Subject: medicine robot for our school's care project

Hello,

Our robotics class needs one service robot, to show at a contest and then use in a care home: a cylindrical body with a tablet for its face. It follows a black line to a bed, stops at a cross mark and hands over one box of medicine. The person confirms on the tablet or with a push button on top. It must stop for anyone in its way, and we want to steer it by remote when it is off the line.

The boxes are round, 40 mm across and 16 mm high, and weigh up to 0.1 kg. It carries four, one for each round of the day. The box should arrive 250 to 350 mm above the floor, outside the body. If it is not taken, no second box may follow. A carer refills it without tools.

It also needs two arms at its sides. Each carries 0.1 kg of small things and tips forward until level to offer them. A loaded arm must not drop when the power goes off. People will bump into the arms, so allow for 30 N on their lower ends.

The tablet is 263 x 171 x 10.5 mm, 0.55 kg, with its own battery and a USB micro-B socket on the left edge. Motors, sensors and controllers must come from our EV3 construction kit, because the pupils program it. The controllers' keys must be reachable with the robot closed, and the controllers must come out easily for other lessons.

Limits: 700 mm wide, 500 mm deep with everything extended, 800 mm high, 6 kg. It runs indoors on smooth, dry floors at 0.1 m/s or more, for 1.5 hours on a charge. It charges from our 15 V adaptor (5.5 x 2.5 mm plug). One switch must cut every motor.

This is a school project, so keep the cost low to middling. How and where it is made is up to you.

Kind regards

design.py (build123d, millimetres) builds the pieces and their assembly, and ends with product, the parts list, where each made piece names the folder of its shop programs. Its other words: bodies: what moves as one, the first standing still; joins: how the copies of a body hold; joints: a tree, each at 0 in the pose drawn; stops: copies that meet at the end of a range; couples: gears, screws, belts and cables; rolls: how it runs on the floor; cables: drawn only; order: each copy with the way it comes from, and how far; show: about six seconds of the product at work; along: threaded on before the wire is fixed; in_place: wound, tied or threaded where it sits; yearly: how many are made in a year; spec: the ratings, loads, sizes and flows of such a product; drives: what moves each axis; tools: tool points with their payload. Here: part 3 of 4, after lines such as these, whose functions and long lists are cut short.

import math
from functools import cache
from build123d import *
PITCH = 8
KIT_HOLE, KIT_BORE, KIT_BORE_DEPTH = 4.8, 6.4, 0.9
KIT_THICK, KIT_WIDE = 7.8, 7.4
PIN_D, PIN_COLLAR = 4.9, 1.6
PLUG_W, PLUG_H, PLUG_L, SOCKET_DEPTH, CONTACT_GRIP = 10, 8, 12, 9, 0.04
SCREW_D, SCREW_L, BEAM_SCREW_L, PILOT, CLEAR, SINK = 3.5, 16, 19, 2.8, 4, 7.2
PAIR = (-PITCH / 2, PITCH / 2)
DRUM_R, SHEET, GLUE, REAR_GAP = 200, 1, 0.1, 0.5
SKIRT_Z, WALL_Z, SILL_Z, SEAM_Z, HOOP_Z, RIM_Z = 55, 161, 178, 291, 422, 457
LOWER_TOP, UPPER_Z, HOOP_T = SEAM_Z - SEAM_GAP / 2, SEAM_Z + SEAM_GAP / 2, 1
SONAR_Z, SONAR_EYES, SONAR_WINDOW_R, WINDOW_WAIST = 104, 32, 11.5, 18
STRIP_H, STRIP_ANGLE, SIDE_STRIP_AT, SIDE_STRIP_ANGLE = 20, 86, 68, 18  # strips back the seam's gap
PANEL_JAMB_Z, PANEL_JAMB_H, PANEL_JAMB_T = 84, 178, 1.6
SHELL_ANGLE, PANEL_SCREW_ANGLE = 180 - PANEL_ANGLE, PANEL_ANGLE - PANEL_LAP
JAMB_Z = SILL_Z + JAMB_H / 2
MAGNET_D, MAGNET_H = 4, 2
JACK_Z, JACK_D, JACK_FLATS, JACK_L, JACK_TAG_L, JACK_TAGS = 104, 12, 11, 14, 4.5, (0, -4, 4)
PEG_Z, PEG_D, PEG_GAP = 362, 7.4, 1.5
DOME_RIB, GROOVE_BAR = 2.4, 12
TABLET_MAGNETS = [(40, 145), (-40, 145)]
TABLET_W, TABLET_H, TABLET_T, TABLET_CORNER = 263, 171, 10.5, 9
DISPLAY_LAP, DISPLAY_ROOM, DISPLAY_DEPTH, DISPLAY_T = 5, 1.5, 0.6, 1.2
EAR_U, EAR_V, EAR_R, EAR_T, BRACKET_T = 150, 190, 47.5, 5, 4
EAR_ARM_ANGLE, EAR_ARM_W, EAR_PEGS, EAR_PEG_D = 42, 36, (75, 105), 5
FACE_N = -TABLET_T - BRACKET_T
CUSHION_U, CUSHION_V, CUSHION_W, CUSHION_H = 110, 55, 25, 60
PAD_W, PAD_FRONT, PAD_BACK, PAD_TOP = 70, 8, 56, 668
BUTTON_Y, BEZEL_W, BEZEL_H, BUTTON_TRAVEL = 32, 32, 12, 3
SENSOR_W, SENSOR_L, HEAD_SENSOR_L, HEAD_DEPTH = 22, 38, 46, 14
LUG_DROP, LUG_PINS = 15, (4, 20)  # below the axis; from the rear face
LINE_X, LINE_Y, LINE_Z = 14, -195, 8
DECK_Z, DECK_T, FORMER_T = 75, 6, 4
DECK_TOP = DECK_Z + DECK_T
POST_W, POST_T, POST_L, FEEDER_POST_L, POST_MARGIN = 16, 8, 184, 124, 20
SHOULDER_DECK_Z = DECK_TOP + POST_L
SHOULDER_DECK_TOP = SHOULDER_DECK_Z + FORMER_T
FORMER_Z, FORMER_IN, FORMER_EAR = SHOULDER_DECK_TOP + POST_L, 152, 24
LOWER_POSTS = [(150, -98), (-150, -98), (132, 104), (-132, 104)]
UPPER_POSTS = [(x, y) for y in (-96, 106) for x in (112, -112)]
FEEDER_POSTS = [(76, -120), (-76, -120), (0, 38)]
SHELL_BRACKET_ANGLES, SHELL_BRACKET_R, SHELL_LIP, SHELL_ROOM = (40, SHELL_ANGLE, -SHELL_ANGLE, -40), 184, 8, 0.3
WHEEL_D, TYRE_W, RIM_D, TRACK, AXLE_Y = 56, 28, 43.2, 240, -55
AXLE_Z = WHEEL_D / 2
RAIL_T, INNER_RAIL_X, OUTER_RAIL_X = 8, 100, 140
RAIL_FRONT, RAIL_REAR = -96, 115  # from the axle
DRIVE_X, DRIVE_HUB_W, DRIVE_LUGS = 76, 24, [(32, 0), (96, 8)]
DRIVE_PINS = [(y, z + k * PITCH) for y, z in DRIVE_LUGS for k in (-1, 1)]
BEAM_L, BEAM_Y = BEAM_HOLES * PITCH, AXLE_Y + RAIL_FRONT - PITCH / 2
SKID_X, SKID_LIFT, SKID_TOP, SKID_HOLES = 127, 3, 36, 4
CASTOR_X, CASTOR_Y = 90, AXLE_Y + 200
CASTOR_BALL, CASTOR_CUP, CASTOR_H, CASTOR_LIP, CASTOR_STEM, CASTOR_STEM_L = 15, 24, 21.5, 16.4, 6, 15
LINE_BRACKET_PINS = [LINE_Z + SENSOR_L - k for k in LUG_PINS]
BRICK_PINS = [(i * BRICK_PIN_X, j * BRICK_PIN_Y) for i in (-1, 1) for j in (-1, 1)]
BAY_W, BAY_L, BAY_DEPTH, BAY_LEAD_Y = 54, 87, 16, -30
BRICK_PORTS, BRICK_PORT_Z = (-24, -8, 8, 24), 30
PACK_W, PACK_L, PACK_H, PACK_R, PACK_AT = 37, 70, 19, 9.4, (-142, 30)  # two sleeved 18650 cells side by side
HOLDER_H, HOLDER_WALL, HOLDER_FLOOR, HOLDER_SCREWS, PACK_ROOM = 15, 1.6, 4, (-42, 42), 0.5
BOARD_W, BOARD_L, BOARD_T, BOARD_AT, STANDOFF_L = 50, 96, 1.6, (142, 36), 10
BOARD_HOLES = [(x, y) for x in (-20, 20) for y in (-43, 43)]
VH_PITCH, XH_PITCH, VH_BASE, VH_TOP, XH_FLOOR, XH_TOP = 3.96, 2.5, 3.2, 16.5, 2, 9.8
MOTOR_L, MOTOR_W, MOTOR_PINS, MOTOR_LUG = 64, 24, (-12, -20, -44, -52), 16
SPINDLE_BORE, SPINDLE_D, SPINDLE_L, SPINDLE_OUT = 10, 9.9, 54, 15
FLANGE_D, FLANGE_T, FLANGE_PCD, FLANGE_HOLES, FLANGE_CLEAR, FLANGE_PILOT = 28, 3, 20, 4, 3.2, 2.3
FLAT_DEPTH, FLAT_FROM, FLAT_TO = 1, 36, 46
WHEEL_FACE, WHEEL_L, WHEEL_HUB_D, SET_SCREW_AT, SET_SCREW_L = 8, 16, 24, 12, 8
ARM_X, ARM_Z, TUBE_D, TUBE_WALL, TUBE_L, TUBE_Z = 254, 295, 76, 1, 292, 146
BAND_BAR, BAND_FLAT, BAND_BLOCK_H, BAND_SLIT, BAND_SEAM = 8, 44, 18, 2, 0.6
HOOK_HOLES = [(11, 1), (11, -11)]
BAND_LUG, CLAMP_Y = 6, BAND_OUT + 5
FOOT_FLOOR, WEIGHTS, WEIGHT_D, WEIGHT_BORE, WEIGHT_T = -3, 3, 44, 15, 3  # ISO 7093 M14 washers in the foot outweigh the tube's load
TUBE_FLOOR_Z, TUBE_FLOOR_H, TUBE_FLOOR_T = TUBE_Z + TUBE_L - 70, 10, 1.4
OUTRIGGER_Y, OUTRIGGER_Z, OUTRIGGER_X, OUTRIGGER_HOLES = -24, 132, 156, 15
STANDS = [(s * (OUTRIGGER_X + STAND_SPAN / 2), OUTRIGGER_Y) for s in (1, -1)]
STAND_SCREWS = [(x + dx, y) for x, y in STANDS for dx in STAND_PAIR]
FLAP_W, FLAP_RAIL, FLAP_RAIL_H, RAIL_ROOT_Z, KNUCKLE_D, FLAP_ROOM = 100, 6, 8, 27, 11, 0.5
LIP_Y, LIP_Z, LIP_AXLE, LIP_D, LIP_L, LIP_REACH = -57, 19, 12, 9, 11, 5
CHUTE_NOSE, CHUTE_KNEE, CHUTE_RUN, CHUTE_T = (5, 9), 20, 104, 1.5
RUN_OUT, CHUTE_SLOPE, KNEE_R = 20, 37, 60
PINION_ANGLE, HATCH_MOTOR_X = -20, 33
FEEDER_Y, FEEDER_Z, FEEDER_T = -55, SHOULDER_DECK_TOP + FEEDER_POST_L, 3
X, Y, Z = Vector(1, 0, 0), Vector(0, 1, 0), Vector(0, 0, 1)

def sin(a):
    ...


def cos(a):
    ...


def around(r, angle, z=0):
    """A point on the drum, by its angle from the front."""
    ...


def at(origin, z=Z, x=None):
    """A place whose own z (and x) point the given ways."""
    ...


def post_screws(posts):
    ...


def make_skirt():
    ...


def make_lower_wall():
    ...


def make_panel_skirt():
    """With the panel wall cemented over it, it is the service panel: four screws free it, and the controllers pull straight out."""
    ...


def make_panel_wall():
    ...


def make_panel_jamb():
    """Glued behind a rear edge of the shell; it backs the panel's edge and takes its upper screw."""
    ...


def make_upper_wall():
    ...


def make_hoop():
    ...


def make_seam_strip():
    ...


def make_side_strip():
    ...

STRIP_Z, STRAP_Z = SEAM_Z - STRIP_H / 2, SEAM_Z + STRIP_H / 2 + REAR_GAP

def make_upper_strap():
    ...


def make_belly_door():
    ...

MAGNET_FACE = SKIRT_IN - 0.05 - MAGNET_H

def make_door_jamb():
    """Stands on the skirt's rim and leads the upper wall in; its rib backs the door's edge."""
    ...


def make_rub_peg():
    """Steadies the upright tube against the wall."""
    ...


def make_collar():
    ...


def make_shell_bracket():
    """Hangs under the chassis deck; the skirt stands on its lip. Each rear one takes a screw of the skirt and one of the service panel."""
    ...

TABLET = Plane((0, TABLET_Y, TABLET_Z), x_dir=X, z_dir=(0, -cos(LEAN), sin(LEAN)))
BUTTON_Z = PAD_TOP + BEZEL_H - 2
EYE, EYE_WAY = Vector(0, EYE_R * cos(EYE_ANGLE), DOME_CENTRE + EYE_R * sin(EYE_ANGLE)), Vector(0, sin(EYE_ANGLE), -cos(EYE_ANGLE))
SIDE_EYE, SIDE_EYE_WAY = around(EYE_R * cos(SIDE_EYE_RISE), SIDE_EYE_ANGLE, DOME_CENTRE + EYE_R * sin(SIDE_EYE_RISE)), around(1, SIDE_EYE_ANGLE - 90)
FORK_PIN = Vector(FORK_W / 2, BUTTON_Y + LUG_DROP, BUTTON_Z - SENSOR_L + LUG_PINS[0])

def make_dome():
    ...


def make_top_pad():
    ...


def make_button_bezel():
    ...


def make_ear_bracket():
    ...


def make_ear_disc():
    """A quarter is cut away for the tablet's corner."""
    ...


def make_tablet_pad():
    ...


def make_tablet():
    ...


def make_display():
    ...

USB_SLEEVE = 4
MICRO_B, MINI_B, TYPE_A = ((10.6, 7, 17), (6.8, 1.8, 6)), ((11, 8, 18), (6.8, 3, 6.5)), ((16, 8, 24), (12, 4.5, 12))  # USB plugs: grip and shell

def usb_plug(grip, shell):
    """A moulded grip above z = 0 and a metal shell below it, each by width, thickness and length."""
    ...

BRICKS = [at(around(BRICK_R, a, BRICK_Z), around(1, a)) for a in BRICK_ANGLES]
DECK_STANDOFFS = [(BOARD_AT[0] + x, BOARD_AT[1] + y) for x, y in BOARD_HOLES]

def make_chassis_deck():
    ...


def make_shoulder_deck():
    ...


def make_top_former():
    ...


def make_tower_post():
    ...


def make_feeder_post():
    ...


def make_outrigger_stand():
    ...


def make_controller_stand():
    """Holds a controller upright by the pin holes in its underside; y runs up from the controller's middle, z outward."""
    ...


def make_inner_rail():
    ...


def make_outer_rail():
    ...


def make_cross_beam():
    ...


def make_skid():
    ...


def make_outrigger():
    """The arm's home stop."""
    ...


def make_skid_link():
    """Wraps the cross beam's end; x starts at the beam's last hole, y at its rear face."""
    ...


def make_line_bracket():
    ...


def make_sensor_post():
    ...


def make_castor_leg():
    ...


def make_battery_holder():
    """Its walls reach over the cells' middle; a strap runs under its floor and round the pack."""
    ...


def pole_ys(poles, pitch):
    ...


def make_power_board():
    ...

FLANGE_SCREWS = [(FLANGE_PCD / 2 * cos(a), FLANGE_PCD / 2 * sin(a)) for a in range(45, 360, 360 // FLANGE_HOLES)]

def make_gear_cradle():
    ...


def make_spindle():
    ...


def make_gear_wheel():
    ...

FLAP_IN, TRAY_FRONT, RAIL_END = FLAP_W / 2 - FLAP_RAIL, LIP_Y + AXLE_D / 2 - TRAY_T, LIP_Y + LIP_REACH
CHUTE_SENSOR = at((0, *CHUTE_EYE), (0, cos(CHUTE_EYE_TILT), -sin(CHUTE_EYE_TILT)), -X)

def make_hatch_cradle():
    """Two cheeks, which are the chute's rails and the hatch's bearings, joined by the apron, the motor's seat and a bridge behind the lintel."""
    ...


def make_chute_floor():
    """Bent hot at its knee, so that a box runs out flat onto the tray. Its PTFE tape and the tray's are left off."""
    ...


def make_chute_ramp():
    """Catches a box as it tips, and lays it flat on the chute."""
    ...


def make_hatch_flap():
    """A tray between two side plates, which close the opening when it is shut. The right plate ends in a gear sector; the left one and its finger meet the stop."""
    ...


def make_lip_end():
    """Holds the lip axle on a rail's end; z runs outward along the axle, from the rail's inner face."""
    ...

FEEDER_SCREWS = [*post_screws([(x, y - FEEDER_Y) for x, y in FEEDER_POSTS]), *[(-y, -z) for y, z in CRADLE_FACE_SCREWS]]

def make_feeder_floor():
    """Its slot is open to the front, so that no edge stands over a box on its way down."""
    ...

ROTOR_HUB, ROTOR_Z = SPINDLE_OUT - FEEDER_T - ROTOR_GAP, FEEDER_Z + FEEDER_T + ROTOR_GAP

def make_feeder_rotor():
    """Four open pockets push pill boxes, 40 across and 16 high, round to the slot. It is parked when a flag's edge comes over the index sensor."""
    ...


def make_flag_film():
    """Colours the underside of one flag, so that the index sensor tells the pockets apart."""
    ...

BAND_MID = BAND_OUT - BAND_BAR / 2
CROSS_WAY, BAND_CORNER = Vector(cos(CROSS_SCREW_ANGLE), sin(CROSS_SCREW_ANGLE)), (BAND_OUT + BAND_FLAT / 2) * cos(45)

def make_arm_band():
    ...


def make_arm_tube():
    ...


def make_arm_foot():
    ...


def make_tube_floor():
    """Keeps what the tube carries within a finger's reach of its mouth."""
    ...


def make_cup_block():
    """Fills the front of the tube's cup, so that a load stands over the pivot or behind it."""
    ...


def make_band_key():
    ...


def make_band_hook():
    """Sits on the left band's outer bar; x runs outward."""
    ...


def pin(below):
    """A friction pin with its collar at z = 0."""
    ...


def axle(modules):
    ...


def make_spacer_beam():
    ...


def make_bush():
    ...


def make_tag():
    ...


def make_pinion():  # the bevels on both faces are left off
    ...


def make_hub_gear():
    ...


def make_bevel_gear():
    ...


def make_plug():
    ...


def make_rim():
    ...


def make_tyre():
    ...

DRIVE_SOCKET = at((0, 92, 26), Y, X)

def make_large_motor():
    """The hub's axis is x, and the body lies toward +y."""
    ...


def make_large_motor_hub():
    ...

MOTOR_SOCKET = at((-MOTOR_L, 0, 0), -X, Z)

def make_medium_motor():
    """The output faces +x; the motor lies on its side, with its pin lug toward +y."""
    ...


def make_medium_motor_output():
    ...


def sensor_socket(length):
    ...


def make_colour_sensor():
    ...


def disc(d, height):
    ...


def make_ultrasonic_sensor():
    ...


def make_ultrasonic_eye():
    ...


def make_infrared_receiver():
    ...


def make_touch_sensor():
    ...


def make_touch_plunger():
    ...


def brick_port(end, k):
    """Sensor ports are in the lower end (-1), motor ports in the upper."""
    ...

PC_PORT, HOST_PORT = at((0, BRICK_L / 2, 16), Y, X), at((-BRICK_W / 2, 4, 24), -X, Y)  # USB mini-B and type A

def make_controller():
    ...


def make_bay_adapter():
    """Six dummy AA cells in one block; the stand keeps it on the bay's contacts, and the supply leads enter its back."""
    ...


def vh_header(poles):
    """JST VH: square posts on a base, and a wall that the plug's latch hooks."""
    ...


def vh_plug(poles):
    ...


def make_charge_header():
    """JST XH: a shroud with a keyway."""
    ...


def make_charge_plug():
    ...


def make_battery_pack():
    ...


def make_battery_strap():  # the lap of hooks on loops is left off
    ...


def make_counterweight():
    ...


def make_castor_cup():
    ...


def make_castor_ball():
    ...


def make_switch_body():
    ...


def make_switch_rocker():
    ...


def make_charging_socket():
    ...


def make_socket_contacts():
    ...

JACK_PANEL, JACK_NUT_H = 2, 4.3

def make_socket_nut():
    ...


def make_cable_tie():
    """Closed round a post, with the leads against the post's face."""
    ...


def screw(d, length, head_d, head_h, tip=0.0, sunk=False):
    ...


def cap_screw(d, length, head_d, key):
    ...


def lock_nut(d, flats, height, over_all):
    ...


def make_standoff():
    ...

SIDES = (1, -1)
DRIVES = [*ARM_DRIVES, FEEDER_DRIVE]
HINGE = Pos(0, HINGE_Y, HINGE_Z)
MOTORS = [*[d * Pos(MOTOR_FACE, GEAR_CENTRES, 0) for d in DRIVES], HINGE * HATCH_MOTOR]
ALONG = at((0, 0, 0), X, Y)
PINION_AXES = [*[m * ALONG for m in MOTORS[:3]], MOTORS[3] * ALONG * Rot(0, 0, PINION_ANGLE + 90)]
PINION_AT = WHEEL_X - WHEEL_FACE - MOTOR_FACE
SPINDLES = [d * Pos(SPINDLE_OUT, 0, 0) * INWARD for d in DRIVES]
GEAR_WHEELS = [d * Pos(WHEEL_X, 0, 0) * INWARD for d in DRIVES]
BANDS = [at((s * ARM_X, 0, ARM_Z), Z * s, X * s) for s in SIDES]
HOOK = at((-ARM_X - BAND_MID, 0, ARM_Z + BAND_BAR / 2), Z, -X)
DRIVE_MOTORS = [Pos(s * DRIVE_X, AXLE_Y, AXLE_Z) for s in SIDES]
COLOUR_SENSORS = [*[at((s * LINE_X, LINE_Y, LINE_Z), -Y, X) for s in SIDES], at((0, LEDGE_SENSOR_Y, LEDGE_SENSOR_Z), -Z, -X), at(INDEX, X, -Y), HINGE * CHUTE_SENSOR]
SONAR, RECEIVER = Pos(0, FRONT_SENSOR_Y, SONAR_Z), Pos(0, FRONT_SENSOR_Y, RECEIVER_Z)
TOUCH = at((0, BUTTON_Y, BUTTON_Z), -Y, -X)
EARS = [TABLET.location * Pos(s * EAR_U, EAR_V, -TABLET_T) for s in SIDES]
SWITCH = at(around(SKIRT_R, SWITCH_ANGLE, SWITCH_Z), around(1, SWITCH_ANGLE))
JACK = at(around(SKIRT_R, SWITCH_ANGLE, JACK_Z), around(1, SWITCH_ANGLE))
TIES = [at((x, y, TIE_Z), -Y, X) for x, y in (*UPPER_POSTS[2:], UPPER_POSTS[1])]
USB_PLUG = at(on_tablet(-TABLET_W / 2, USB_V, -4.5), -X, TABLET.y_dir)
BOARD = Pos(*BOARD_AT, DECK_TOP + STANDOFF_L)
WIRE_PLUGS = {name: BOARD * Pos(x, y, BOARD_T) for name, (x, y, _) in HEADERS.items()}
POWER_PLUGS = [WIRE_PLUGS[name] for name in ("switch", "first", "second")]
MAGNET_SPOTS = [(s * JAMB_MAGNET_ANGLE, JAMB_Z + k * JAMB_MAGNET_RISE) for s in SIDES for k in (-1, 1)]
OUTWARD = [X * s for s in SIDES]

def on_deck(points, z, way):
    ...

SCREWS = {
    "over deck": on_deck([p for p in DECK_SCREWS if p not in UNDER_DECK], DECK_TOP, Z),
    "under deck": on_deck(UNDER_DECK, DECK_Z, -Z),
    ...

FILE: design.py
BEAM_SCREWS = {
    "line bracket": [at((x, BEAM_Y + PITCH / 2, AXLE_Z), Y) for x in PAIR],
    "skid links": [at((s * (BEAM_L - PITCH) / 2, BEAM_Y - PITCH / 2, AXLE_Z), -Y) for s in SIDES],
    "front beam": [at((s * INNER_RAIL_X, BEAM_Y - PITCH / 2, AXLE_Z), -Y) for s in SIDES],
    "rear beam": [at((s * INNER_RAIL_X, AXLE_Y + RAIL_REAR + PITCH, AXLE_Z), Y) for s in SIDES],
    "outriggers": on_deck(STAND_SCREWS, OUTRIGGER_Z + PITCH / 2, Z),
    "head": on_deck(post_screws(UPPER_POSTS), RIM_Z + DOME_RIB, Z),
}
PINS = {
    **{f"motor {k}": [m * Pos(x, MOTOR_LUG, -MOTOR_W / 2) for x in MOTOR_PINS] for k, m in enumerate(MOTORS)},
    **{f"controller {k}": [b * Pos(x, y) for x, y in BRICK_PINS] for k, b in enumerate(BRICKS)},
    **{f"line {k}": [at((s * (LINE_X - KIT_THICK / 2), LINE_Y + LUG_DROP, z), X) for z in LINE_BRACKET_PINS] for k, s in enumerate(SIDES)},
    **{name: [p * at((KIT_THICK / 2, HEAD_SENSOR_L - k, -LUG_DROP), X) for k in LUG_PINS] for name, p in (("sonar", SONAR), ("receiver", RECEIVER))},
    **{name: [p * at((-KIT_THICK / 2, SENSOR_L - k, -LUG_DROP), X) for k in LUG_PINS] for name, p in zip(("index", "chute"), COLOUR_SENSORS[3:])},
    **{f"skid {k}": [at((s * (SKID_X - PITCH / 2 - KIT_BORE_DEPTH), BEAM_Y + PITCH / 2, AXLE_Z + z), X) for z in PAIR] for k, s in enumerate(SIDES)},
    **{f"tag {k}": [Pos(s * (ARM_X + PITCH), -BAND_MID, ARM_Z - BAND_BLOCK_H / 2)] for k, s in enumerate(SIDES)},
}


def from_head(x, tie):
    """A lead's way through the dome's eye, round a service loop and down through a tie."""
    eye, side = EYE + X * x, SIDES[tie]
    loop = [(3 * x, 130, 565), (side * 60, 118, 520), (side * 20, 95, 492), (side * 50, 64, 472), (side * 94, 82, 450)]
    return [eye - EYE_WAY * 16, eye + EYE_WAY * 1.5, *loop, *through_tie(tie)]


def through_tie(tie):
    return [TIES[tie].position + Vector(0, -POST_T / 2 - 2.7, z) for z in (8, 0, -8)]


# Each kit lead: the unit, its socket, the controller, that one's end and port, and the way between them
LEADS = [
    ("Colour sensor-1", COLOUR_SENSORS[0] * sensor_socket(SENSOR_L), 0, -1, 0, [(15, -192, 58), (30, -180, 66), (44, -165, 80), (46, -140, 92), (44, -40, 100)]),
    ("Colour sensor-2", COLOUR_SENSORS[1] * sensor_socket(SENSOR_L), 0, -1, 1, [(-15, -192, 58), (-22, -177, 68), (-26, -164, 81), (-26, -140, 92), (14, -30, 94)]),
    ("Ultrasonic sensor-1", SONAR * sensor_socket(HEAD_SENSOR_L), 0, -1, 2, [(2, -110, 106), (12, 20, 104)]),
    ("Infrared receiver-1", RECEIVER * sensor_socket(HEAD_SENSOR_L), 0, -1, 3, [(-2, -100, 146), (2, 10, 122), (8, 62, 106)]),
    ("Colour sensor-4", COLOUR_SENSORS[3] * sensor_socket(SENSOR_L), 1, -1, 0, [(19, 26, 320), (19, 16, 267), (8, 30, 170), (-8, 62, 112)]),
    ("Colour sensor-5", COLOUR_SENSORS[4] * sensor_socket(SENSOR_L), 1, -1, 1,
     [(-7, -156, 413), (-30, -158, 413), (-52, -152, 385), (-56, -128, 330), (-54, -92, 299), (-48, -56, 268), (-34, -10, 180), (-18, 56, 110)]),
    ("Colour sensor-3", COLOUR_SENSORS[2] * sensor_socket(SENSOR_L), 1, -1, 2,  # through the side eye and round a service loop, which lets the head lift 150
     [(-3, -119, 505), (-20, -110, 487), (-70, -90, 478), (-120, -60, 490), SIDE_EYE - SIDE_EYE_WAY * 12 + X * 5, SIDE_EYE + SIDE_EYE_WAY * 1.5,
      (-146, 5, 495), (-132, 15, 455), (-128, 5, 405), (-130, -20, 385), (-132, -48, 405), (-138, -84, 414), (-138, -102, 434), (-126, -106, 446), (-115, -104, 440),
      *through_tie(2), (-126, -106, 370), (-134, -84, 315), (-130, -70, 267), (-70, -20, 180), (-28, 54, 108)]),
    ("Touch sensor-1", TOUCH * sensor_socket(SENSOR_L), 1, -1, 3, [(-4, 44, 614), (-4, 72, 614), *from_head(-3, 1), (-125, 80, 330), (-135, 70, 267), (-80, 44, 170), (-44, 58, 112)]),
    ("Large motor-1", DRIVE_MOTORS[0] * DRIVE_SOCKET, 0, 1, 0, [(74, 56, 60), (66, 68, 84), (60, 72, 190)]),
    ("Large motor-2", DRIVE_MOTORS[1] * DRIVE_SOCKET, 0, 1, 1, [(-72, 54, 60), (-56, 56, 86), (-30, 40, 150), (26, 60, 205)]),
    ("Medium motor-1", MOTORS[0] * MOTOR_SOCKET, 1, 1, 0, [(67, 20, 286), (56, 14, 262), (10, 50, 244)]),
    ("Medium motor-3", MOTORS[2] * MOTOR_SOCKET, 1, 1, 1, [(-20, -48, 252), (-17, 50, 234)]),
    ("Medium motor-4", MOTORS[3] * MOTOR_SOCKET, 1, 1, 2, [(-50, -162, 295), (-61, -146, 294), (-62, -92, 290), (-57, -56, 268), (-47, -22, 238), (-33, 50, 226)]),
    ("Medium motor-2", MOTORS[1] * MOTOR_SOCKET, 1, 1, 3, [(-67, -22, 286), (-62, -12, 260), (-49, 50, 232)]),
]
PLUGS = [(unit, place) for unit, place, *_ in LEADS] + [(f"Controller-{b + 1}", BRICKS[b] * brick_port(end, port)) for _, _, b, end, port, _ in LEADS]
LONG_PINS = [m * at((s * DRIVE_HUB_W / 2, y, z), X * -s) for s, m in zip(SIDES, DRIVE_MOTORS) for y, z in DRIVE_PINS]
HINGE_PINS = [HINGE * at((s * (FLAP_W / 2 + PIN_COLLAR / 2), 0, 0), X * s) for s in SIDES]
BUTTON_PIN = at(FORK_PIN + X * PIN_COLLAR / 2, X)
CHUTE = HINGE * Pos(0, *CHUTE_NOSE) * Rot(RUN_OUT, 0, 0)

if __name__ == "__main__":
    tower_post, feeder_post, stand = make_tower_post(), make_feeder_post(), make_outrigger_stand()
    inner_rail, outer_rail, cross_beam, outrigger = make_inner_rail(), make_outer_rail(), make_cross_beam(), make_outrigger()
    skid, skid_link, shell_bracket, castor_leg = make_skid(), make_skid_link(), make_shell_bracket(), make_castor_leg()
    side_strip, panel_jamb, counterweight = make_side_strip(), make_panel_jamb(), make_counterweight()
    jamb, rub_peg, ear_bracket, ear_disc, tablet_pad = make_door_jamb(), make_rub_peg(), make_ear_bracket(), make_ear_disc(), make_tablet_pad()
    cradle, spindle, gear_wheel, lip_end = make_gear_cradle(), make_spindle(), make_gear_wheel(), make_lip_end()
    band, tube, foot, band_key = make_arm_band(), make_arm_tube(), make_arm_foot(), make_band_key()
    large_motor, hub, rim, tyre, spacer = make_large_motor(), make_large_motor_hub(), make_rim(), make_tyre(), make_spacer_beam()
    medium_motor, output, pinion = make_medium_motor(), make_medium_motor_output(), make_pinion()
    controller, colour_sensor, lens, eye, plug = make_controller(), make_colour_sensor(), disc(12, 2), make_ultrasonic_eye(), make_plug()
    cup, ball, bevel_gear, hub_gear, bush, tag = make_castor_cup(), make_castor_ball(), make_bevel_gear(), make_hub_gear(), make_bush(), make_tag()
    kit_pin, long_pin, magnet, standoff, band_nut = pin(PITCH), pin(2 * PITCH), disc(MAGNET_D, MAGNET_H), make_standoff(), lock_nut(3, 5.5, 2.4, 4)
    axles = {n: axle(n) for n in (2, 4, 5, 10, LIP_AXLE)}
    pan_screw, sunk_screw, flange_screw = screw(SCREW_D, SCREW_L, 6.6, 2.9, 2.8), screw(SCREW_D, SCREW_L, 7, 0, 4.2, True), screw(2.9, 9.5, 5.5, 2.4, 2.3)
    board_screw, standoff_screw, band_screw, set_screw = screw(3, 6, 5.6, 2.4), screw(3, 10, 5.6, 2.4), cap_screw(3, 20, 5.5, 2.5), cap_screw(3, SET_SCREW_L, 0, 1.5)
    beam_screw, tube_floor, cable_tie = screw(SCREW_D, BEAM_SCREW_L, 6.6, 2.9, 2.8), make_tube_floor(), make_cable_tie()
    cup_block, flag_film = make_cup_block(), make_flag_film()
    brick_stand, bay_adapter, mini_plug, power_header, power_plug = make_controller_stand(), make_bay_adapter(), usb_plug(*MINI_B), vh_header(2), vh_plug(2)
    assembly = Compound(children=[
        Pos(0, 0, DECK_Z) * make_chassis_deck(),  # Chassis deck-1
        Pos(0, 0, SHOULDER_DECK_Z) * make_shoulder_deck(),  # Shoulder deck-1
        Pos(0, 0, FORMER_Z) * make_top_former(),  # Top former-1
        *[p * tower_post for p in on_deck(LOWER_POSTS, DECK_TOP, Z) + on_deck(UPPER_POSTS, SHOULDER_DECK_TOP, Z)],  # Tower post
        *[p * feeder_post for p in on_deck(FEEDER_POSTS, SHOULDER_DECK_TOP, Z)],  # Feeder post
        *[p * stand for p in on_deck(STANDS, DECK_TOP, Z)],  # Outrigger stand
        Pos(0, 0, SKIRT_Z) * make_skirt(),  # Skirt-1
        Pos(0, 0, WALL_Z) * make_lower_wall(),  # Lower wall-1
        Pos(0, 0, UPPER_Z) * make_upper_wall(),  # Upper wall-1
        Pos(0, 0, HOOP_Z) * make_hoop(),  # Hoop-1
        at((0, 0, STRIP_Z), Z, -X) * make_seam_strip(),  # Seam strip-1
        *[Pos(0, 0, STRIP_Z) * Rot(0, 0, s * SIDE_STRIP_AT) * side_strip for s in SIDES],  # Side strip
        at((0, 0, STRAP_Z), Z, -X) * make_upper_strap(),  # Upper strap-1
        at((0, 0, SKIRT_Z), Z, -X) * make_panel_skirt(),  # Panel skirt-1
        at((0, 0, WALL_Z), Z, -X) * make_panel_wall(),  # Panel wall-1
        *[Pos(0, 0, PANEL_JAMB_Z) * Rot(0, 0, s * (180 - PANEL_SCREW_ANGLE)) * panel_jamb for s in SIDES],  # Panel jamb
        Pos(0, 0, SILL_Z) * make_belly_door(),  # Belly door-1
        *[at((0, 0, JAMB_Z), Z * s, X * s) * jamb for s in SIDES],  # Door jamb
        *[at(around(r, a, z), around(1, a)) * magnet for r in (MAGNET_FACE - MAGNET_H, MAGNET_FACE) for a, z in MAGNET_SPOTS],  # Magnet
        *[TABLET.location * Pos(u, v, FACE_N + n) * magnet for n in (0, MAGNET_H) for u, v in TABLET_MAGNETS],  # Magnet
        *[at((s * DRUM_R, 0, PEG_Z), X * s) * rub_peg for s in SIDES],  # Rub peg
        *[Pos(0, 0, DECK_Z) * Rot(0, 0, a) * shell_bracket for a in SHELL_BRACKET_ANGLES],  # Shell bracket
        Pos(0, 0, RIM_Z) * make_collar(),  # Collar-1
        Pos(0, 0, RIM_Z) * make_dome(),  # Dome-1
        Pos(0, 0, PAD_TOP) * make_top_pad(),  # Top pad-1
        Pos(0, BUTTON_Y, PAD_TOP) * make_button_bezel(),  # Button bezel-1
        TOUCH * make_touch_sensor(),  # Touch sensor-1
        Pos(0, BUTTON_Y, BUTTON_Z) * make_touch_plunger(),  # Touch plunger-1
        *[e * Pos(0, 0, -BRACKET_T) * Rot(0, 0, a) * ear_bracket for e, a in zip(EARS, (180 + EAR_ARM_ANGLE, -EAR_ARM_ANGLE))],  # Ear bracket
        *[e * Rot(0, 0, a) * ear_disc for e, a in zip(EARS, (0, 90))],  # Ear disc
        *[p * bevel_gear for p in [*(e * Pos(0, 0, EAR_T) for e in EARS), Pos(0, BUTTON_Y, BUTTON_Z + 6)]],  # Black gear
        *[e * Pos(0, 0, EAR_T + KIT_THICK) * hub_gear for e in EARS],  # Grey gear
        *[e * Pos(0, 0, -BRACKET_T - KIT_THICK) * bush for e in EARS],  # Bush
        *[TABLET.location * Pos(s * CUSHION_U, CUSHION_V, FACE_N) * tablet_pad for s in SIDES],  # Tablet pad
        TABLET.location * Pos(0, TABLET_H / 2) * make_tablet(),  # Tablet-1
        TABLET.location * Pos(0, TABLET_H / 2, -DISPLAY_DEPTH) * make_display(),  # Display-1
        USB_PLUG * usb_plug(*MICRO_B),  # USB plug-1
        BRICKS[0] * HOST_PORT * usb_plug(*TYPE_A),  # Host plug-1
        *[p * PC_PORT * mini_plug for p in BRICKS],  # Mini plug
        *[at((s * INNER_RAIL_X - RAIL_T / 2, AXLE_Y, AXLE_Z), X, Y) * inner_rail for s in SIDES],  # Inner rail
        *[at((s * OUTER_RAIL_X - RAIL_T / 2, AXLE_Y, AXLE_Z), X, Y) * outer_rail for s in SIDES],  # Outer rail
        at(((PITCH - BEAM_L) / 2, BEAM_Y + PITCH / 2, AXLE_Z), -Y, X) * cross_beam,  # Cross beam-1
        at(((BEAM_L - PITCH) / 2, AXLE_Y + RAIL_REAR, AXLE_Z), Y, -X) * cross_beam,  # Cross beam-2
        *[at((s * (BEAM_L - PITCH) / 2, BEAM_Y + PITCH / 2, AXLE_Z), Z * s, X * s) * skid_link for s in SIDES],  # Skid link
        *[at((s * SKID_X - PITCH / 2, BEAM_Y + PITCH / 2, SKID_TOP - PITCH / 2), X, -Z) * skid for s in SIDES],  # Skid
        Pos(0, BEAM_Y - PITCH / 2, AXLE_Z) * make_line_bracket(),  # Line bracket-1
        *[p * large_motor for p in DRIVE_MOTORS],  # Large motor
        *[p * ALONG * hub for p in DRIVE_MOTORS],  # Large motor hub
        *[m * at((s * (DRIVE_HUB_W + PITCH) / 2 - PITCH / 2, y, z), X, Z) * spacer for s, m in zip(SIDES, DRIVE_MOTORS) for y, z in DRIVE_LUGS],  # Spacer beam
        *[Pos(s * TRACK / 2, AXLE_Y, AXLE_Z) * ALONG * rim for s in SIDES],  # Wheel rim
        *[Pos(s * TRACK / 2, AXLE_Y, AXLE_Z) * ALONG * tyre for s in SIDES],  # Tyre
        *[at((s * (OUTER_RAIL_X + RAIL_T / 2), AXLE_Y, AXLE_Z), X * -s, Y) * axles[10] for s in SIDES],  # Wheel axle
        *[Pos(s * CASTOR_X, CASTOR_Y, CASTOR_H) * castor_leg for s in SIDES],  # Castor leg
        *[Pos(s * CASTOR_X, CASTOR_Y, CASTOR_H) * cup for s in SIDES],  # Castor cup
        *[Pos(s * CASTOR_X, CASTOR_Y, CASTOR_H) * ball for s in SIDES],  # Castor ball
        Pos(0, 0, DECK_TOP) * make_sensor_post(),  # Sensor post-1
        *[p * colour_sensor for p in COLOUR_SENSORS],  # Colour sensor
        *[p * at((0, 0, 0), Y) * lens for p in COLOUR_SENSORS],  # Sensor lens
        SONAR * make_ultrasonic_sensor(),  # Ultrasonic sensor-1
        *[SONAR * at((s * SONAR_EYES / 2, 3, 0), -Y) * eye for s in SIDES],  # Ultrasonic eye
        RECEIVER * make_infrared_receiver(),  # Infrared receiver-1
        *[p * controller for p in BRICKS],  # Controller
        *[p * brick_stand for p in BRICKS],  # Controller stand
        *[p * bay_adapter for p in BRICKS],  # Bay adapter
        Pos(*PACK_AT, DECK_TOP) * make_battery_holder(),  # Battery holder-1
        Pos(*PACK_AT, DECK_TOP + HOLDER_FLOOR) * make_battery_pack(),  # Battery pack-1
        Pos(*PACK_AT, DECK_TOP) * make_battery_strap(),  # Battery strap-1
        BOARD * make_power_board(),  # Power board-1
        WIRE_PLUGS["battery"] * vh_header(3),  # Pack header-1
        WIRE_PLUGS["battery"] * vh_plug(3),  # Pack plug-1
        *[p * power_header for p in POWER_PLUGS],  # Power header
        *[p * power_plug for p in POWER_PLUGS],  # Power plug
        WIRE_PLUGS["charge"] * make_charge_header(),  # Charge header-1
        WIRE_PLUGS["charge"] * make_charge_plug(),  # Charge plug-1
        *[p * standoff for p in on_deck(DECK_STANDOFFS, DECK_TOP, Z)],  # Standoff
        *[p * standoff_screw for p in on_deck(DECK_STANDOFFS, DECK_Z, -Z)],  # Standoff screw
        *[BOARD * Pos(x, y, BOARD_T) * board_screw for x, y in BOARD_HOLES],  # Board screw
        SWITCH * make_switch_body(),  # Stop switch-1
        SWITCH * make_switch_rocker(),  # Stop switch rocker-1
        JACK * make_charging_socket(),  # Charging socket-1
        JACK * make_socket_contacts(),  # Socket contacts-1
        JACK * Pos(0, 0, JACK_PANEL - SHEET - 0.12) * make_socket_nut(),  # Socket nut-1
        *[p * cable_tie for p in TIES],  # Cable tie
        *[p * cradle for p in DRIVES],  # Gear cradle
        *[p * spindle for p in SPINDLES],  # Spindle
        *[p * gear_wheel for p in GEAR_WHEELS],  # Gear wheel
        *[p * at((0, SPINDLE_D / 2 - FLAT_DEPTH + SET_SCREW_L, SET_SCREW_AT), Y) * set_screw for p in GEAR_WHEELS],  # Set screw
        *[p * medium_motor for p in MOTORS],  # Medium motor
        *[p * output for p in PINION_AXES],  # Medium motor output
        *[p * Pos(0, 0, -PITCH) * axles[5] for p in PINION_AXES[:3]],  # Pinion axle
        *[p * axles[4] for p in [PINION_AXES[3] * Pos(0, 0, -PITCH), *(e * Pos(0, 0, -BRACKET_T - PITCH) for e in EARS)]],  # Medium axle
        Pos(0, BUTTON_Y, BUTTON_Z - 2) * axles[2],  # Short axle-1
        *[p * Pos(0, 0, PINION_AT - KIT_THICK) * bush for p in PINION_AXES[:3]],  # Bush
        *[p * Pos(0, 0, PINION_AT) * pinion for p in PINION_AXES[:3]],  # Pinion
        PINION_AXES[3] * Pos(0, 0, FLAP_IN - HATCH_MOTOR_X) * pinion,  # Pinion-4
        HINGE * make_hatch_cradle(),  # Hatch cradle-1
        CHUTE * make_chute_floor(),  # Chute floor-1
        HINGE * make_chute_ramp(),  # Chute ramp-1
        HINGE * make_hatch_flap(),  # Hatch flap-1
        *[HINGE * at((s * FLAP_IN, LIP_Y, LIP_Z), X * s, Y) * lip_end for s in SIDES],  # Lip end
        HINGE * at((0.1 - LIP_AXLE * PITCH / 2, LIP_Y, LIP_Z), X, Y) * axles[LIP_AXLE],  # Lip axle-1
        Pos(0, FEEDER_Y, FEEDER_Z) * make_feeder_floor(),  # Feeder floor-1
        Pos(0, FEEDER_Y, ROTOR_Z) * make_feeder_rotor(),  # Feeder rotor-1
        Pos(0, FEEDER_Y, ROTOR_Z) * flag_film,  # Red flag-1
        Pos(0, FEEDER_Y, ROTOR_Z) * Rot(0, 0, 90) * flag_film,  # Yellow flag-1
        Pos(0, FEEDER_Y, ROTOR_Z) * Rot(0, 0, 180) * flag_film,  # Green flag-1
        Pos(0, FEEDER_Y, ROTOR_Z) * Rot(0, 0, 270) * flag_film,  # Blue flag-1
        *[Pos(x, FEEDER_Y + y, FEEDER_Z + FEEDER_T) * sunk_screw for x, y in FEEDER_SCREWS],  # Countersunk screw
        *[p * band for p in BANDS],  # Arm band
        *[at((s * ARM_X, 0, TUBE_Z), Z, (s * CROSS_WAY.X, CROSS_WAY.Y)) * tube for s in SIDES],  # Arm tube
        *[Pos(s * ARM_X, 0, TUBE_Z) * foot for s in SIDES],  # Arm foot
        *[Pos(s * ARM_X, 0, TUBE_Z + FOOT_FLOOR + k * WEIGHT_T) * counterweight for s in SIDES for k in range(WEIGHTS)],  # Counterweight
        *[Pos(s * ARM_X, 0, TUBE_FLOOR_Z) * tube_floor for s in SIDES],  # Tube floor
        *[Pos(s * ARM_X, 0, TUBE_FLOOR_Z) * cup_block for s in SIDES],  # Cup block
        *[at((s * ARM_X, -BAND_MID, ARM_Z - BAND_BLOCK_H / 2), Z, X * s) * band_key for s in SIDES],  # Band key
        PINS["tag 0"][0] * Rot(180, 0, 0) * tag,  # Yellow tag-1
        PINS["tag 1"][0] * Rot(180, 0, 0) * tag,  # Red tag-1
        HOOK * make_band_hook(),  # Band hook-1
        HOOK * at((HOOK_HOLES[0][0], (PITCH + PIN_COLLAR) / 2, HOOK_HOLES[0][1]), Y) * kit_pin,  # White pin-1
        *[p * at((BAND_SLIT / 2 + BAND_LUG, CLAMP_Y, 0), X) * band_screw for p in BANDS],  # Band screw
        *[p * at((-BAND_SLIT / 2 - BAND_LUG, CLAMP_Y, 0), -X, Z) * band_nut for p in BANDS],  # Band nut
        *[p * Pos(x, y) * flange_screw for p in SPINDLES[:2] for x, y in FLANGE_SCREWS],  # Flange screw
        *[SPINDLES[2] * at((x, y, -FLANGE_T), -Z) * flange_screw for x, y in FLANGE_SCREWS],  # Flange screw
        *[at((s * OUTRIGGER_X, OUTRIGGER_Y, OUTRIGGER_Z - PITCH / 2), Z, X * s) * outrigger for s in SIDES],  # Outrigger
        *[Pos(s * (OUTRIGGER_X + (OUTRIGGER_HOLES - 1) * PITCH), OUTRIGGER_Y, OUTRIGGER_Z - (PITCH + PIN_COLLAR) / 2) * kit_pin for s in SIDES],  # Red pin
        *[p * pan_screw for places in SCREWS.values() for p in places],  # Screw
        *[p * beam_screw for places in BEAM_SCREWS.values() for p in places],  # Beam screw
        *[p * kit_pin for places in PINS.values() for p in places],  # Pin
        *[p * long_pin for p in (*LONG_PINS, *HINGE_PINS, BUTTON_PIN)],  # Long pin
        *[p * plug for _, p in PLUGS],  # Plug
    ])


# ======== The product; "right" is +x
def copies(name, *numbers):
    return [f"{name}-{n}" for n in numbers]


def every(name, count):
    return copies(name, *range(1, count + 1))


def numbered(name, table):
    count = iter(range(1, 1000))
    return {role: [f"{name}-{next(count)}" for _ in places] for role, places in table.items()}


def made(name, material, finish, **more):
    return name, {"folder": name.lower().replace(" ", "_"), "material": material, "finish": finish, **more}


def bought(name, sold_as, finish, grams, material="ABS", **more):
    return name, {"bought": sold_as, "material": material, "finish": finish, "grams": grams, **more}


def put(names, way=Z, travel=60):
    return {"put": [names] if isinstance(names, str) else names, "from": [round(v, 4) for v in way], "travel": travel}


def by_way(names, *moves):
    """Several straight moves, from the place outward."""
    return {"put": [names] if isinstance(names, str) else names, "path": [[round(v, 3) for v in move] for move in moves]}


def first(*names):
    return {"put": list(names)}


def group(name, steps, way=Z, travel=60):
    return [{"group": name, "steps": steps}, put("@" + name, way, travel)]


def pointing(place):
    return Plane(place).z_dir


def plugs_in(unit):
    """One step for the plugs on each face of a unit."""
    faces = {}
    for k, (host, place) in enumerate(PLUGS, 1):
        if host == unit:
            faces.setdefault(tuple(round(v, 4) for v in pointing(place)), []).append(f"Plug-{k}")
    return [put(names, way, 20) for way, names in faces.items()]


def hinge(name, place, axis, **more):
    return {"name": name, "type": "hinge", "on": "frame", "moves": name, "at": list(place), "axis": list(axis), **more}


def cable(d, colour, start, leaving, way, end, arriving):
    points = [Vector(p) for p in (start, *way, end)]
    ways = [Vector(leaving), *[((b - a).normalized() + (c - b).normalized()).normalized() for a, b, c in zip(points, points[1:], points[2:])], Vector(arriving)]
    return {"d": d, "finish": f"{colour} rubber", "through": [["frame", [round(v, 2) for v in p], [round(v, 3) for v in w]] for p, w in zip(points, ways)]}


def by_brick(brick, *points):
    return [(BRICKS[brick] * Pos(p)).position for p in points]


def kit_lead(unit, place, brick, end, port, way):
    # Flat six-core cable, crimped to length; drawn round at its thickness
    far, out, x = BRICKS[brick] * brick_port(end, port), Pos(0, 0, PLUG_L - SOCKET_DEPTH), BRICK_PORTS[port]
    last = [(x, 62, -40), (x, 76, -5), (x * 1.2, 74, 20)] if end > 0 else [(0.55 * x, -66, -45), (0.55 * x, -70, 2), (0.9 * x, -70, 21)]
    return cable(2, "black", (place * out).position, pointing(place), [*way, *by_brick(brick, *last)], (far * out).position, -pointing(far))


def usb_lead(start, start_kind, way, end, end_kind):
    first_end, last_end = ((p * Pos(0, 0, grip[2] + USB_SLEEVE)).position for p, (grip, _) in ((start, start_kind), (end, end_kind)))
    return cable(3, "black", first_end, pointing(start), way, last_end, -pointing(end))


def wires(header, colours, way, ends, arriving):
    """The wires of one plug on the power board, from its first pole on."""
    pitch, top = (XH_PITCH, XH_TOP) if header == "charge" else (VH_PITCH, VH_TOP)
    return [cable(2, colour, (WIRE_PLUGS[header] * Pos(0, y, top)).position, Z, [Vector(p) + Vector(0, 2.4, 2.4) * y / pitch for p in way], end, arriving)
            for y, colour, end in zip(pole_ys(len(colours), pitch), colours, ends)]


def to_bay(header, brick, way):
    return wires(header, ("red", "black"), [*way, *by_brick(brick, (0, BAY_LEAD_Y, -30))], by_brick(brick, (0, BAY_LEAD_Y - 2, 0), (0, BAY_LEAD_Y + 2, 0)), pointing(BRICKS[brick]))


SCREW, PIN = numbered("Screw", SCREWS) | numbered("Beam screw", BEAM_SCREWS), numbered("Pin", PINS)
FLANGE_SCREW, WEIGHT = numbered("Flange screw", {k: FLANGE_SCREWS for k in range(3)}), numbered("Counterweight", {k: range(WEIGHTS) for k in range(2)})
HANDS, TAGS = ("right", "left"), ("Yellow tag-1", "Red tag-1")
GEARED = ("right arm", "left arm", "feeder", "hatch")
PINION_AXLES, DRIVEN_GEARS = [*every("Pinion axle", 3), "Medium axle-1"], [*every("Gear wheel", 3), "Hatch flap-1"]
BOARD_HEADERS, BOARD_PLUGS = ([f"Pack {part}-1", *every(f"Power {part}", 3), f"Charge {part}-1"] for part in ("header", "plug"))
SEATS = [*every("Gear cradle", 3), "Hatch cradle-1"]
BLUE, SKY, WHITE, GREY, BLACK, RED = "#24507f", "#4f8fc0", "#e6e4de", "#9a9da1", "#141416", "#b3201c"
FLAG_COLOURS = {"Red": RED, "Yellow": "#d8b91c", "Green": "#2c8a3f", "Blue": "#2757b8"}
FLAGS = [f"{colour} flag-1" for colour in FLAG_COLOURS]
LARGE = "EV3 large servo gear motor 9 V, 48:1, 0.2 N m, 165 rpm, with encoder"
MEDIUM = "EV3 medium servo gear motor 9 V, 0.08 N m, 245 rpm, with encoder"
CASTOR, ROCKER = "ball castor with stem 15, M6 x 15, nylon ball, 10 kg", "round rocker switch, hole 20, on-off, 10 A 250 V"
TABLET_UNIT, WHEEL_UNIT = "10.1 inch tablet computer with its own battery", "kit wheel 43.2 x 26 with tyre 56 x 28"
COLOUR_UNIT, SONAR_UNIT, TOUCH_UNIT = "EV3 colour sensor 5 V", "EV3 ultrasonic sensor 5 V", "EV3 touch sensor, push button with return spring"
JACK_UNIT = "DC barrel socket, panel 5.5 x 2.5, M12, 24 V 5 A"
FACE, HOST_WAY = TABLET.z_dir, pointing(BRICKS[0] * HOST_PORT)


def drive_steps(k):
    """Motor, pinion and its spacing bush on a cradle."""
    along, up = pointing(PINION_AXES[k]), pointing(MOTORS[k])
    return [first(SEATS[k]), put(PIN[f"motor {k}"], up, 90), put([f"Medium motor-{k + 1}", f"Medium motor output-{k + 1}"], up, 90), *plugs_in(f"Medium motor-{k + 1}"),
            put(f"Pinion-{k + 1}", up, 40), put(f"Bush-{k + 3}", up, 40), put(PINION_AXLES[k], along, 50)]


def hatch_steps():
    """The motor goes in after the chute, by the way that it is changed."""
    up = Plane(CHUTE_SENSOR).y_dir
    return [first("Hatch cradle-1"), put(PIN["motor 3"], Y, 20), put(PIN["chute"], -X, 20), put("Chute floor-1", up, 110), put("Chute ramp-1", Z, 60),
            {"group": "chute sensor", "steps": [first("Colour sensor-5", "Sensor lens-5"), *plugs_in("Colour sensor-5")]}, by_way("@chute sensor", X * -12, up * 60),
            by_way(["Medium motor-4", "Medium motor output-4"], Y * 52, Z * -60), *plugs_in("Medium motor-4"),
            put("Hatch flap-1", -Y, 50), put("Long pin-9", X, 30), put("Long pin-10", -X, 30), put("Pinion-4", Vector(0, cos(PINION_ANGLE), sin(PINION_ANGLE)), 30), put("Medium axle-1", X, 40),
            *group("lip", [first("Lip axle-1"), put("Lip end-1", X, 20), put("Lip end-2", -X, 20)], -Y, 20)]


def wheel_steps(k):
    n, out = k + 1, OUTWARD[k]
    return [*group(f"{HANDS[k]} drive", [first(f"Large motor-{n}", f"Large motor hub-{n}"), *plugs_in(f"Large motor-{n}"), put(copies("Long pin", *range(4 * k + 1, 4 * k + 5)), out, 30),
                                         put(copies("Spacer beam", 2 * k + 1, 2 * k + 2), out, 30), put(f"Inner rail-{n}", out, 30)], -Z, 80),
            *group(f"{HANDS[k]} castor", [first(f"Castor leg-{n}"), put([f"Castor cup-{n}", f"Castor ball-{n}"], -Z, 30)], -Z, 80)]


def controller_steps(k):
    """A controller goes onto its stand through the open service panel."""
    n, out = k + 1, pointing(BRICKS[k])
    brick = [first(f"Controller-{n}"), put(f"Bay adapter-{n}", -out, 20), *plugs_in(f"Controller-{n}"), put(f"Mini plug-{n}", Z, 20)]
    return group(f"{HANDS[k]} controller", brick, out, 70)


def radial_screws(name):
    return [put(SCREW[f"{name} {k}"], pointing(SCREWS[f"{name} {k}"][0]), 20) for k in (0, 1)]


def arm_steps(k):
    n, out = k + 1, OUTWARD[k]
    steps = [first(f"Arm band-{n}"), put(f"Spindle-{n}", -out, 20), put(FLANGE_SCREW[k], -out, 70), put(f"Arm tube-{n}", Z, 180),
             put(SCREW[f"band {k}"], pointing(SCREWS[f"band {k}"][0]), 20), put(f"Band screw-{n}", out, 50), put(f"Band nut-{n}", -out, 50), put(f"Tube floor-{n}", Z, 90), put(f"Cup block-{n}", Z, 90),
             *group(f"{HANDS[k]} foot", [first(f"Arm foot-{n}"), *[put(weight, Z, 20) for weight in WEIGHT[k]]], -Z, 20),
             put(f"Band key-{n}", -Z, 12), put(PIN[f"tag {k}"], -Z, 12), put(TAGS[k], -Z, 12),
             *(group("hook", [first("Band hook-1"), put("White pin-1", -Y, 20)], Z, 30) if k else [])]
    return [{"put": [f"Gear wheel-{n}"], "path": [[0, -12 * SIDES[k], 0], [0, 0, 60]]}, *group(GEARED[k], steps, out, 70), put(f"Set screw-{n}", Z, 30)]


product = {
    "name": "Tablet-faced care robot",
    "yearly": 1,
    "pieces": dict([
        made("Chassis deck", "plywood", "plywood"), made("Shoulder deck", "plywood", "plywood"), made("Top former", "plywood", "plywood"),
        *[made(n, "ABS", f"{GREY} plastic") for n in ("Tower post", "Feeder post", "Outrigger stand", "Inner rail", "Outer rail")],
        *[made(n, "ABS", f"{WHITE} plastic") for n in ("Lower wall", "Upper wall", "Hoop", "Seam strip", "Side strip", "Upper strap", "Panel wall", "Ear bracket", "Chute floor", "Feeder floor")],
        *[made(n, "ABS", "#255270 plastic") for n in ("Skirt", "Panel skirt")], made("Belly door", "ABS", f"{BLUE} plastic"),
        made("Arm tube", "ABS", "#22496f paint", inside=f"{WHITE} plastic"),
        made("Collar", "foam", f"{BLUE} paint"), made("Ear disc", "foam", f"{SKY} foam"), made("Tablet pad", "foam", f"{BLACK} foam"), made("Cup block", "foam", f"{SKY} foam"),
        made("Dome", "PA12", f"{BLUE} paint"), made("Top pad", "PA12", "#3a5c94 paint"), made("Skid link", "PA12", "#27407c paint"), made("Band hook", "PA12", "#8d7396 paint"),
        *[made(n, "PA12", f"{WHITE} plastic") for n in ("Door jamb", "Panel jamb", "Shell bracket", "Hatch flap", "Arm band", "Arm foot", "Tube floor", "Rub peg", "Chute ramp")],
        *[made(n, "PA12", f"{GREY} plastic") for n in ("Button bezel", "Line bracket", "Sensor post", "Battery holder", "Controller stand", "Gear cradle", "Hatch cradle", "Lip end", "Band key")],
        made("Feeder rotor", "PETG", f"{SKY} plastic"), made("Skid", "acetal (POM)", f"{RED} plastic"),
        made("Cross beam", "aluminium 6061-T6", "anodised aluminium"), made("Outrigger", "aluminium 6061-T6", "black anodised aluminium"),
        made("Spindle", "aluminium 6061-T6", "aluminium"), made("Power board", "FR4", "green plastic"),
        *[made(n, "acetal (POM)", f"{BLACK} plastic") for n in ("Castor leg", "Gear wheel")],
        bought("Tablet", TABLET_UNIT, f"{BLACK} plastic", 470), bought("Display", TABLET_UNIT, "#ffffff plastic", 80, "glass"),
        bought("USB plug", "USB micro-B plug, moulded on its lead", f"{BLACK} plastic", 3, "PVC"),
        bought("Mini plug", "USB mini-B plug, moulded on its lead", f"{BLACK} plastic", 3, "PVC"), bought("Host plug", "USB type A plug, moulded on its lead", f"{BLACK} plastic", 6, "PVC"),
        bought("Bay adapter", "eliminator block for a 6 x AA bay, with a two-wire lead of 0.75 mm2, 9 V 5 A", f"{BLACK} plastic", 25),
        bought("Pack header", "JST VH header B3P-VH, 10 A", "white nylon", 0.9, "PA6"), bought("Pack plug", "JST VH plug VHR-3N, crimped on its lead", "white nylon", 1.2, "PA6"),
        bought("Power header", "JST VH header B2P-VH, 10 A", "white nylon", 0.6, "PA6"), bought("Power plug", "JST VH plug VHR-2N, crimped on its lead", "white nylon", 0.8, "PA6"),
        bought("Charge header", "JST XH header B2B-XH-A, 3 A", "white nylon", 0.3, "PA6"), bought("Charge plug", "JST XH plug XHP-2, crimped on its lead", "white nylon", 0.2, "PA6"),
        bought("Controller", "EV3 controller brick 6-9 V, four H-bridge motor drivers, four sensor inputs, Bluetooth", f"{WHITE} plastic", 165),

        bought("Battery pack", "lithium-ion battery pack 7.4 V 2.2 Ah, 10 A, with protection board and thermistor", "#3566b0 plastic", 105, "PVC"),
        bought("Battery strap", "hook-and-loop strap 20 x 200, nylon", f"{BLACK} plastic", 2, "PA6", flexible=True),
        bought("Counterweight", "large or penny washer ISO7093 M14, 44 x 3, zinc steel", "zinc steel", 31.6, "zinc steel"),
        bought("Large motor", LARGE, f"{WHITE} plastic", 70), bought("Large motor hub", LARGE, f"{RED} plastic", 6, "acetal (POM)"),
        bought("Medium motor", MEDIUM, f"{WHITE} plastic", 35), bought("Medium motor output", MEDIUM, f"{RED} plastic", 1, "acetal (POM)"),
        bought("Colour sensor", COLOUR_UNIT, "#d0d0cc plastic", 14), bought("Sensor lens", COLOUR_UNIT, "clear", 0.3, "PC"),
        bought("Ultrasonic sensor", SONAR_UNIT, f"{BLACK} plastic", 23), bought("Ultrasonic eye", SONAR_UNIT, "#ff1f35 plastic", 0.7, "PC"),
        bought("Infrared receiver", "EV3 infrared sensor 5 V", f"{BLACK} plastic", 22),
        bought("Touch sensor", TOUCH_UNIT, f"{GREY} plastic", 14), bought("Touch plunger", TOUCH_UNIT, f"{RED} plastic", 0.6),
        bought("Stop switch", ROCKER, "black plastic", 4.1, "PA6"), bought("Stop switch rocker", ROCKER, "black plastic", 1.6, "PC"),
        bought("Charging socket", JACK_UNIT, "black plastic", 2, "PA6-GF30", threads=[{"male": True, "d": JACK_D, "pitch": 1, "from": [0, 0, -JACK_L], "to": [0, 0, 0]}]),
        bought("Socket contacts", JACK_UNIT, "nickel", 0.55, "brass"),
        bought("Socket nut", JACK_UNIT, "nickel", 2.1, "brass", threads=[{"male": False, "d": JACK_D, "pitch": 1, "from": [0, 0, -JACK_PANEL - JACK_NUT_H], "to": [0, 0, -JACK_PANEL]}]),
        bought("Cable tie", "cable tie 3.6 x 140, nylon, 180 N", "natural white nylon", 0.7, "PA6", flexible=True),
        bought("Plug", "keyed six-pole kit plug, crimped on its lead", "#c9ced2 plastic", 1, "PC"),
        bought("Wheel rim", WHEEL_UNIT, f"{GREY} plastic", 9), bought("Tyre", WHEEL_UNIT, "black rubber", 15, "rubber"),
        bought("Castor cup", CASTOR, "zinc steel", 38.4, "zinc steel", threads=[{"male": True, "d": CASTOR_STEM, "pitch": 1, "from": [0, 0, 0], "to": [0, 0, CASTOR_STEM_L]}]),
        bought("Castor ball", CASTOR, "white nylon", 2, "PA6"),
        bought("Pinion", "kit gear, 12 teeth, module 1", "#cdb98c plastic", 0.8, "PA6"), bought("Grey gear", "kit gear, 16 teeth, module 1", "#c3c5c6 plastic", 0.9, "PA6"),
        bought("Black gear", "kit double bevel gear, 36 teeth, module 1", f"{BLACK} plastic", 4, "PA6"),
        *[bought(name, f"kit cross axle, {n} modules", f"{GREY} plastic", round(0.14 * n, 1), "acetal (POM)")
          for name, n in (("Short axle", 2), ("Medium axle", 4), ("Pinion axle", 5), ("Wheel axle", 10), ("Lip axle", LIP_AXLE))],
        bought("Spacer beam", "kit beam, 3 holes", f"{RED} plastic", 0.8), bought("Bush", "kit axle bush", f"{GREY} plastic", 0.2),
        bought("Yellow tag", "kit pin connector, yellow", "#d8b91c plastic", 0.4), bought("Red tag", "kit pin connector, red", f"{RED} plastic", 0.4),
        *[bought(f"{colour} flag", f"self-adhesive vinyl film 0.1, {colour.lower()}, cut to the rotor's flag", f"{paint} plastic", 0.1, "PVC") for colour, paint in FLAG_COLOURS.items()],
        bought("Pin", "kit friction pin", f"{BLACK} plastic", 0.2, "PC"), bought("Red pin", "kit friction pin, red", f"{RED} plastic", 0.2, "PC"),
        bought("Long pin", "kit friction pin, long", "#2757b8 plastic", 0.3, "PC"), bought("White pin", "kit friction pin, white", f"{WHITE} plastic", 0.2, "PC"),
        bought("Standoff", "hexagon standoff M3 x 10, female-female, 5.5 across flats, brass", "brass", 1.8, "brass",
               threads=[{"male": False, "d": 3, "pitch": 0.5, "from": [0, 0, z], "to": [0, 0, STANDOFF_L / 2]} for z in (0, STANDOFF_L)]),
        *[(name, {"bought": size}) for name, size in (
            ("Screw", "TAPPING 3.5x16"), ("Beam screw", "TAPPING 3.5x19"), ("Countersunk screw", "WOOD 3.5x16"), ("Flange screw", "TAPPING 2.9x9.5"), ("Board screw", "ISO7045 M3x6"), ("Standoff screw", "ISO7045 M3x10"),
            ("Band screw", "ISO4762 M3x20"), ("Band nut", "ISO10511 M3"), ("Magnet", "MAGNET 4x2"),
            ("Set screw", "ISO4026 M3x8"))],  # ordered with a nylon locking patch, drawn plain
    ]),
    "bodies": {
        "frame": ["Chassis deck-1"],
        **{f"{hand} wheel": [f"{name}-{n}" for name in ("Large motor hub", "Wheel axle", "Wheel rim", "Tyre")] for n, hand in enumerate(HANDS, 1)},
        **{f"{hand} castor": [f"Castor ball-{n}"] for n, hand in enumerate(HANDS, 1)},
        **{GEARED[k]: [*[f"{name}-{k + 1}" for name in ("Spindle", "Gear wheel", "Set screw", "Arm band", "Arm tube", "Tube floor", "Cup block", "Arm foot", "Band key", "Band screw", "Band nut")],
                       *FLANGE_SCREW[k], *WEIGHT[k], *SCREW[f"band {k}"], *PIN[f"tag {k}"], TAGS[k], *["Band hook-1", "White pin-1"] * k] for k in (0, 1)},
        "feeder": ["Feeder rotor-1", *FLAGS, "Spindle-3", "Gear wheel-3", "Set screw-3", *FLANGE_SCREW[2]],
        "hatch": ["Hatch flap-1", *every("Lip end", 2), "Lip axle-1", *copies("Long pin", 9, 10)],
        **{f"{name} pinion": [f"Medium motor output-{k + 1}", PINION_AXLES[k], f"Pinion-{k + 1}", *[f"Bush-{k + 3}"] * (k < 3)] for k, name in enumerate(GEARED)},
        "button": ["Touch plunger-1", "Short axle-1", "Black gear-3"],
        "rocker": ["Stop switch rocker-1"],
    },
    "joins": [
        # Solvent cement between ABS sheets, hot-melt under the ledge sensor so that it peels off, epoxy elsewhere. No wall is glued to the frame.
        # But the cup blocks get hot-melt, as epoxy hardly holds on polyethylene, and the flags' film sticks by its own adhesive.
        # The cover lifts off and the service panel unscrews; the lower shell stays on, and comes off only after the shoulder deck and the outriggers
        *[[a, b, "glue"] for a, b in [
            ("Lower wall-1", "Skirt-1"), ("Panel wall-1", "Panel skirt-1"), ("Upper strap-1", "Upper wall-1"), ("Upper wall-1", "Seam strip-1"),
            ("Chute ramp-1", "Chute floor-1"), ("Chute ramp-1", "Hatch cradle-1"), ("Magnet-9", "Dome-1"), ("Magnet-10", "Dome-1"), ("Magnet-11", "Tablet-1"), ("Magnet-12", "Tablet-1"),
            ("Upper wall-1", "Top former-1"), ("Hoop-1", "Upper wall-1"), ("Collar-1", "Top former-1"), ("Top pad-1", "Dome-1"), ("Button bezel-1", "Top pad-1"),
            ("Colour sensor-3", "Dome-1"), ("Chute floor-1", "Hatch cradle-1"), ("Band hook-1", "Arm band-2"),
            *[(f"Magnet-{k + 1}", f"Door jamb-{k // 2 + 1}") for k in range(4)], *[(m, "Belly door-1") for m in copies("Magnet", 5, 6, 7, 8)], *[(flag, "Feeder rotor-1") for flag in FLAGS],
            *[pair for n in (1, 2) for pair in (
                (f"Door jamb-{n}", "Lower wall-1"), (f"Rub peg-{n}", "Upper wall-1"), (f"Ear bracket-{n}", "Dome-1"), (f"Ear disc-{n}", f"Ear bracket-{n}"),
                (f"Tablet pad-{n}", "Dome-1"), (f"Lip end-{n}", "Hatch flap-1"), (f"Arm foot-{n}", f"Arm tube-{n}"), (f"Tube floor-{n}", f"Arm tube-{n}"), (f"Cup block-{n}", f"Tube floor-{n}"),
                (f"Band key-{n}", f"Arm band-{n}"), (f"Side strip-{n}", "Upper wall-1"), (f"Panel jamb-{n}", "Skirt-1"), (f"Panel jamb-{n}", "Lower wall-1"),
                *zip(WEIGHT[n - 1], (f"Arm foot-{n}", *WEIGHT[n - 1])))]]],
        *[[a, b, "press"] for a, b in [
            *[(p, host) for role, hosts in {
                **{f"motor {k}": (SEATS[k], f"Medium motor-{k + 1}") for k in range(4)},
                **{f"controller {k}": (f"Controller stand-{k + 1}", f"Controller-{k + 1}") for k in (0, 1)},
                **{f"line {k}": ("Line bracket-1", f"Colour sensor-{k + 1}") for k in (0, 1)},
                **{f"skid {k}": (f"Skid link-{k + 1}", f"Skid-{k + 1}") for k in (0, 1)},
                **{f"tag {k}": (f"Arm band-{k + 1}", TAGS[k]) for k in (0, 1)},
                "index": ("Feeder post-3", "Colour sensor-4"), "chute": ("Hatch cradle-1", "Colour sensor-5"),
                "sonar": ("Sensor post-1", "Ultrasonic sensor-1"), "receiver": ("Sensor post-1", "Infrared receiver-1")}.items() for p in PIN[role] for host in hosts],
            *[(f"Long pin-{k + 1}", host) for k in range(8) for host in (f"Large motor-{k // 4 + 1}", f"Spacer beam-{k // 2 + 1}", f"Inner rail-{k // 4 + 1}")],
            *[(PINION_AXLES[k], f"{name}-{k + 1}") for k in range(4) for name in ("Pinion", "Medium motor output")],
            *zip(PINION_AXLES, copies("Bush", 3, 4, 5)), ("Long pin-11", "Touch sensor-1"), ("White pin-1", "Band hook-1"),
            *[(f"Plug-{k}", host) for k, (host, _) in enumerate(PLUGS, 1)], ("USB plug-1", "Tablet-1"), ("Short axle-1", "Touch plunger-1"), ("Short axle-1", "Black gear-3"),
            ("Host plug-1", "Controller-1"), *zip(every("Mini plug", 2), every("Controller", 2)), *zip(BOARD_PLUGS, BOARD_HEADERS),
            *[pair for n in (1, 2) for pair in (
                (f"Wheel axle-{n}", f"Wheel rim-{n}"), (f"Wheel axle-{n}", f"Large motor hub-{n}"), (f"Long pin-{n + 8}", "Hatch flap-1"), ("Lip axle-1", f"Lip end-{n}"), (f"Red pin-{n}", f"Outrigger-{n}"),
                *[(f"Medium axle-{n + 1}", f"{name}-{n}") for name in ("Black gear", "Grey gear", "Bush")])]]],
        *[[header, "Power board-1", "solder"] for header in BOARD_HEADERS],
        *[[f"Magnet-{k}", f"Magnet-{k + 4}", "magnet"] for k in range(1, 5)], *[[f"Magnet-{k}", f"Magnet-{k + 2}", "magnet"] for k in (9, 10)],
        *[[f"Arm band-{n}", f"Arm tube-{n}", "clamp"] for n in (1, 2)],
        ["Cable tie-1", "Tower post-7", "tie"], ["Cable tie-2", "Tower post-8", "tie"], ["Cable tie-3", "Tower post-6", "tie"],
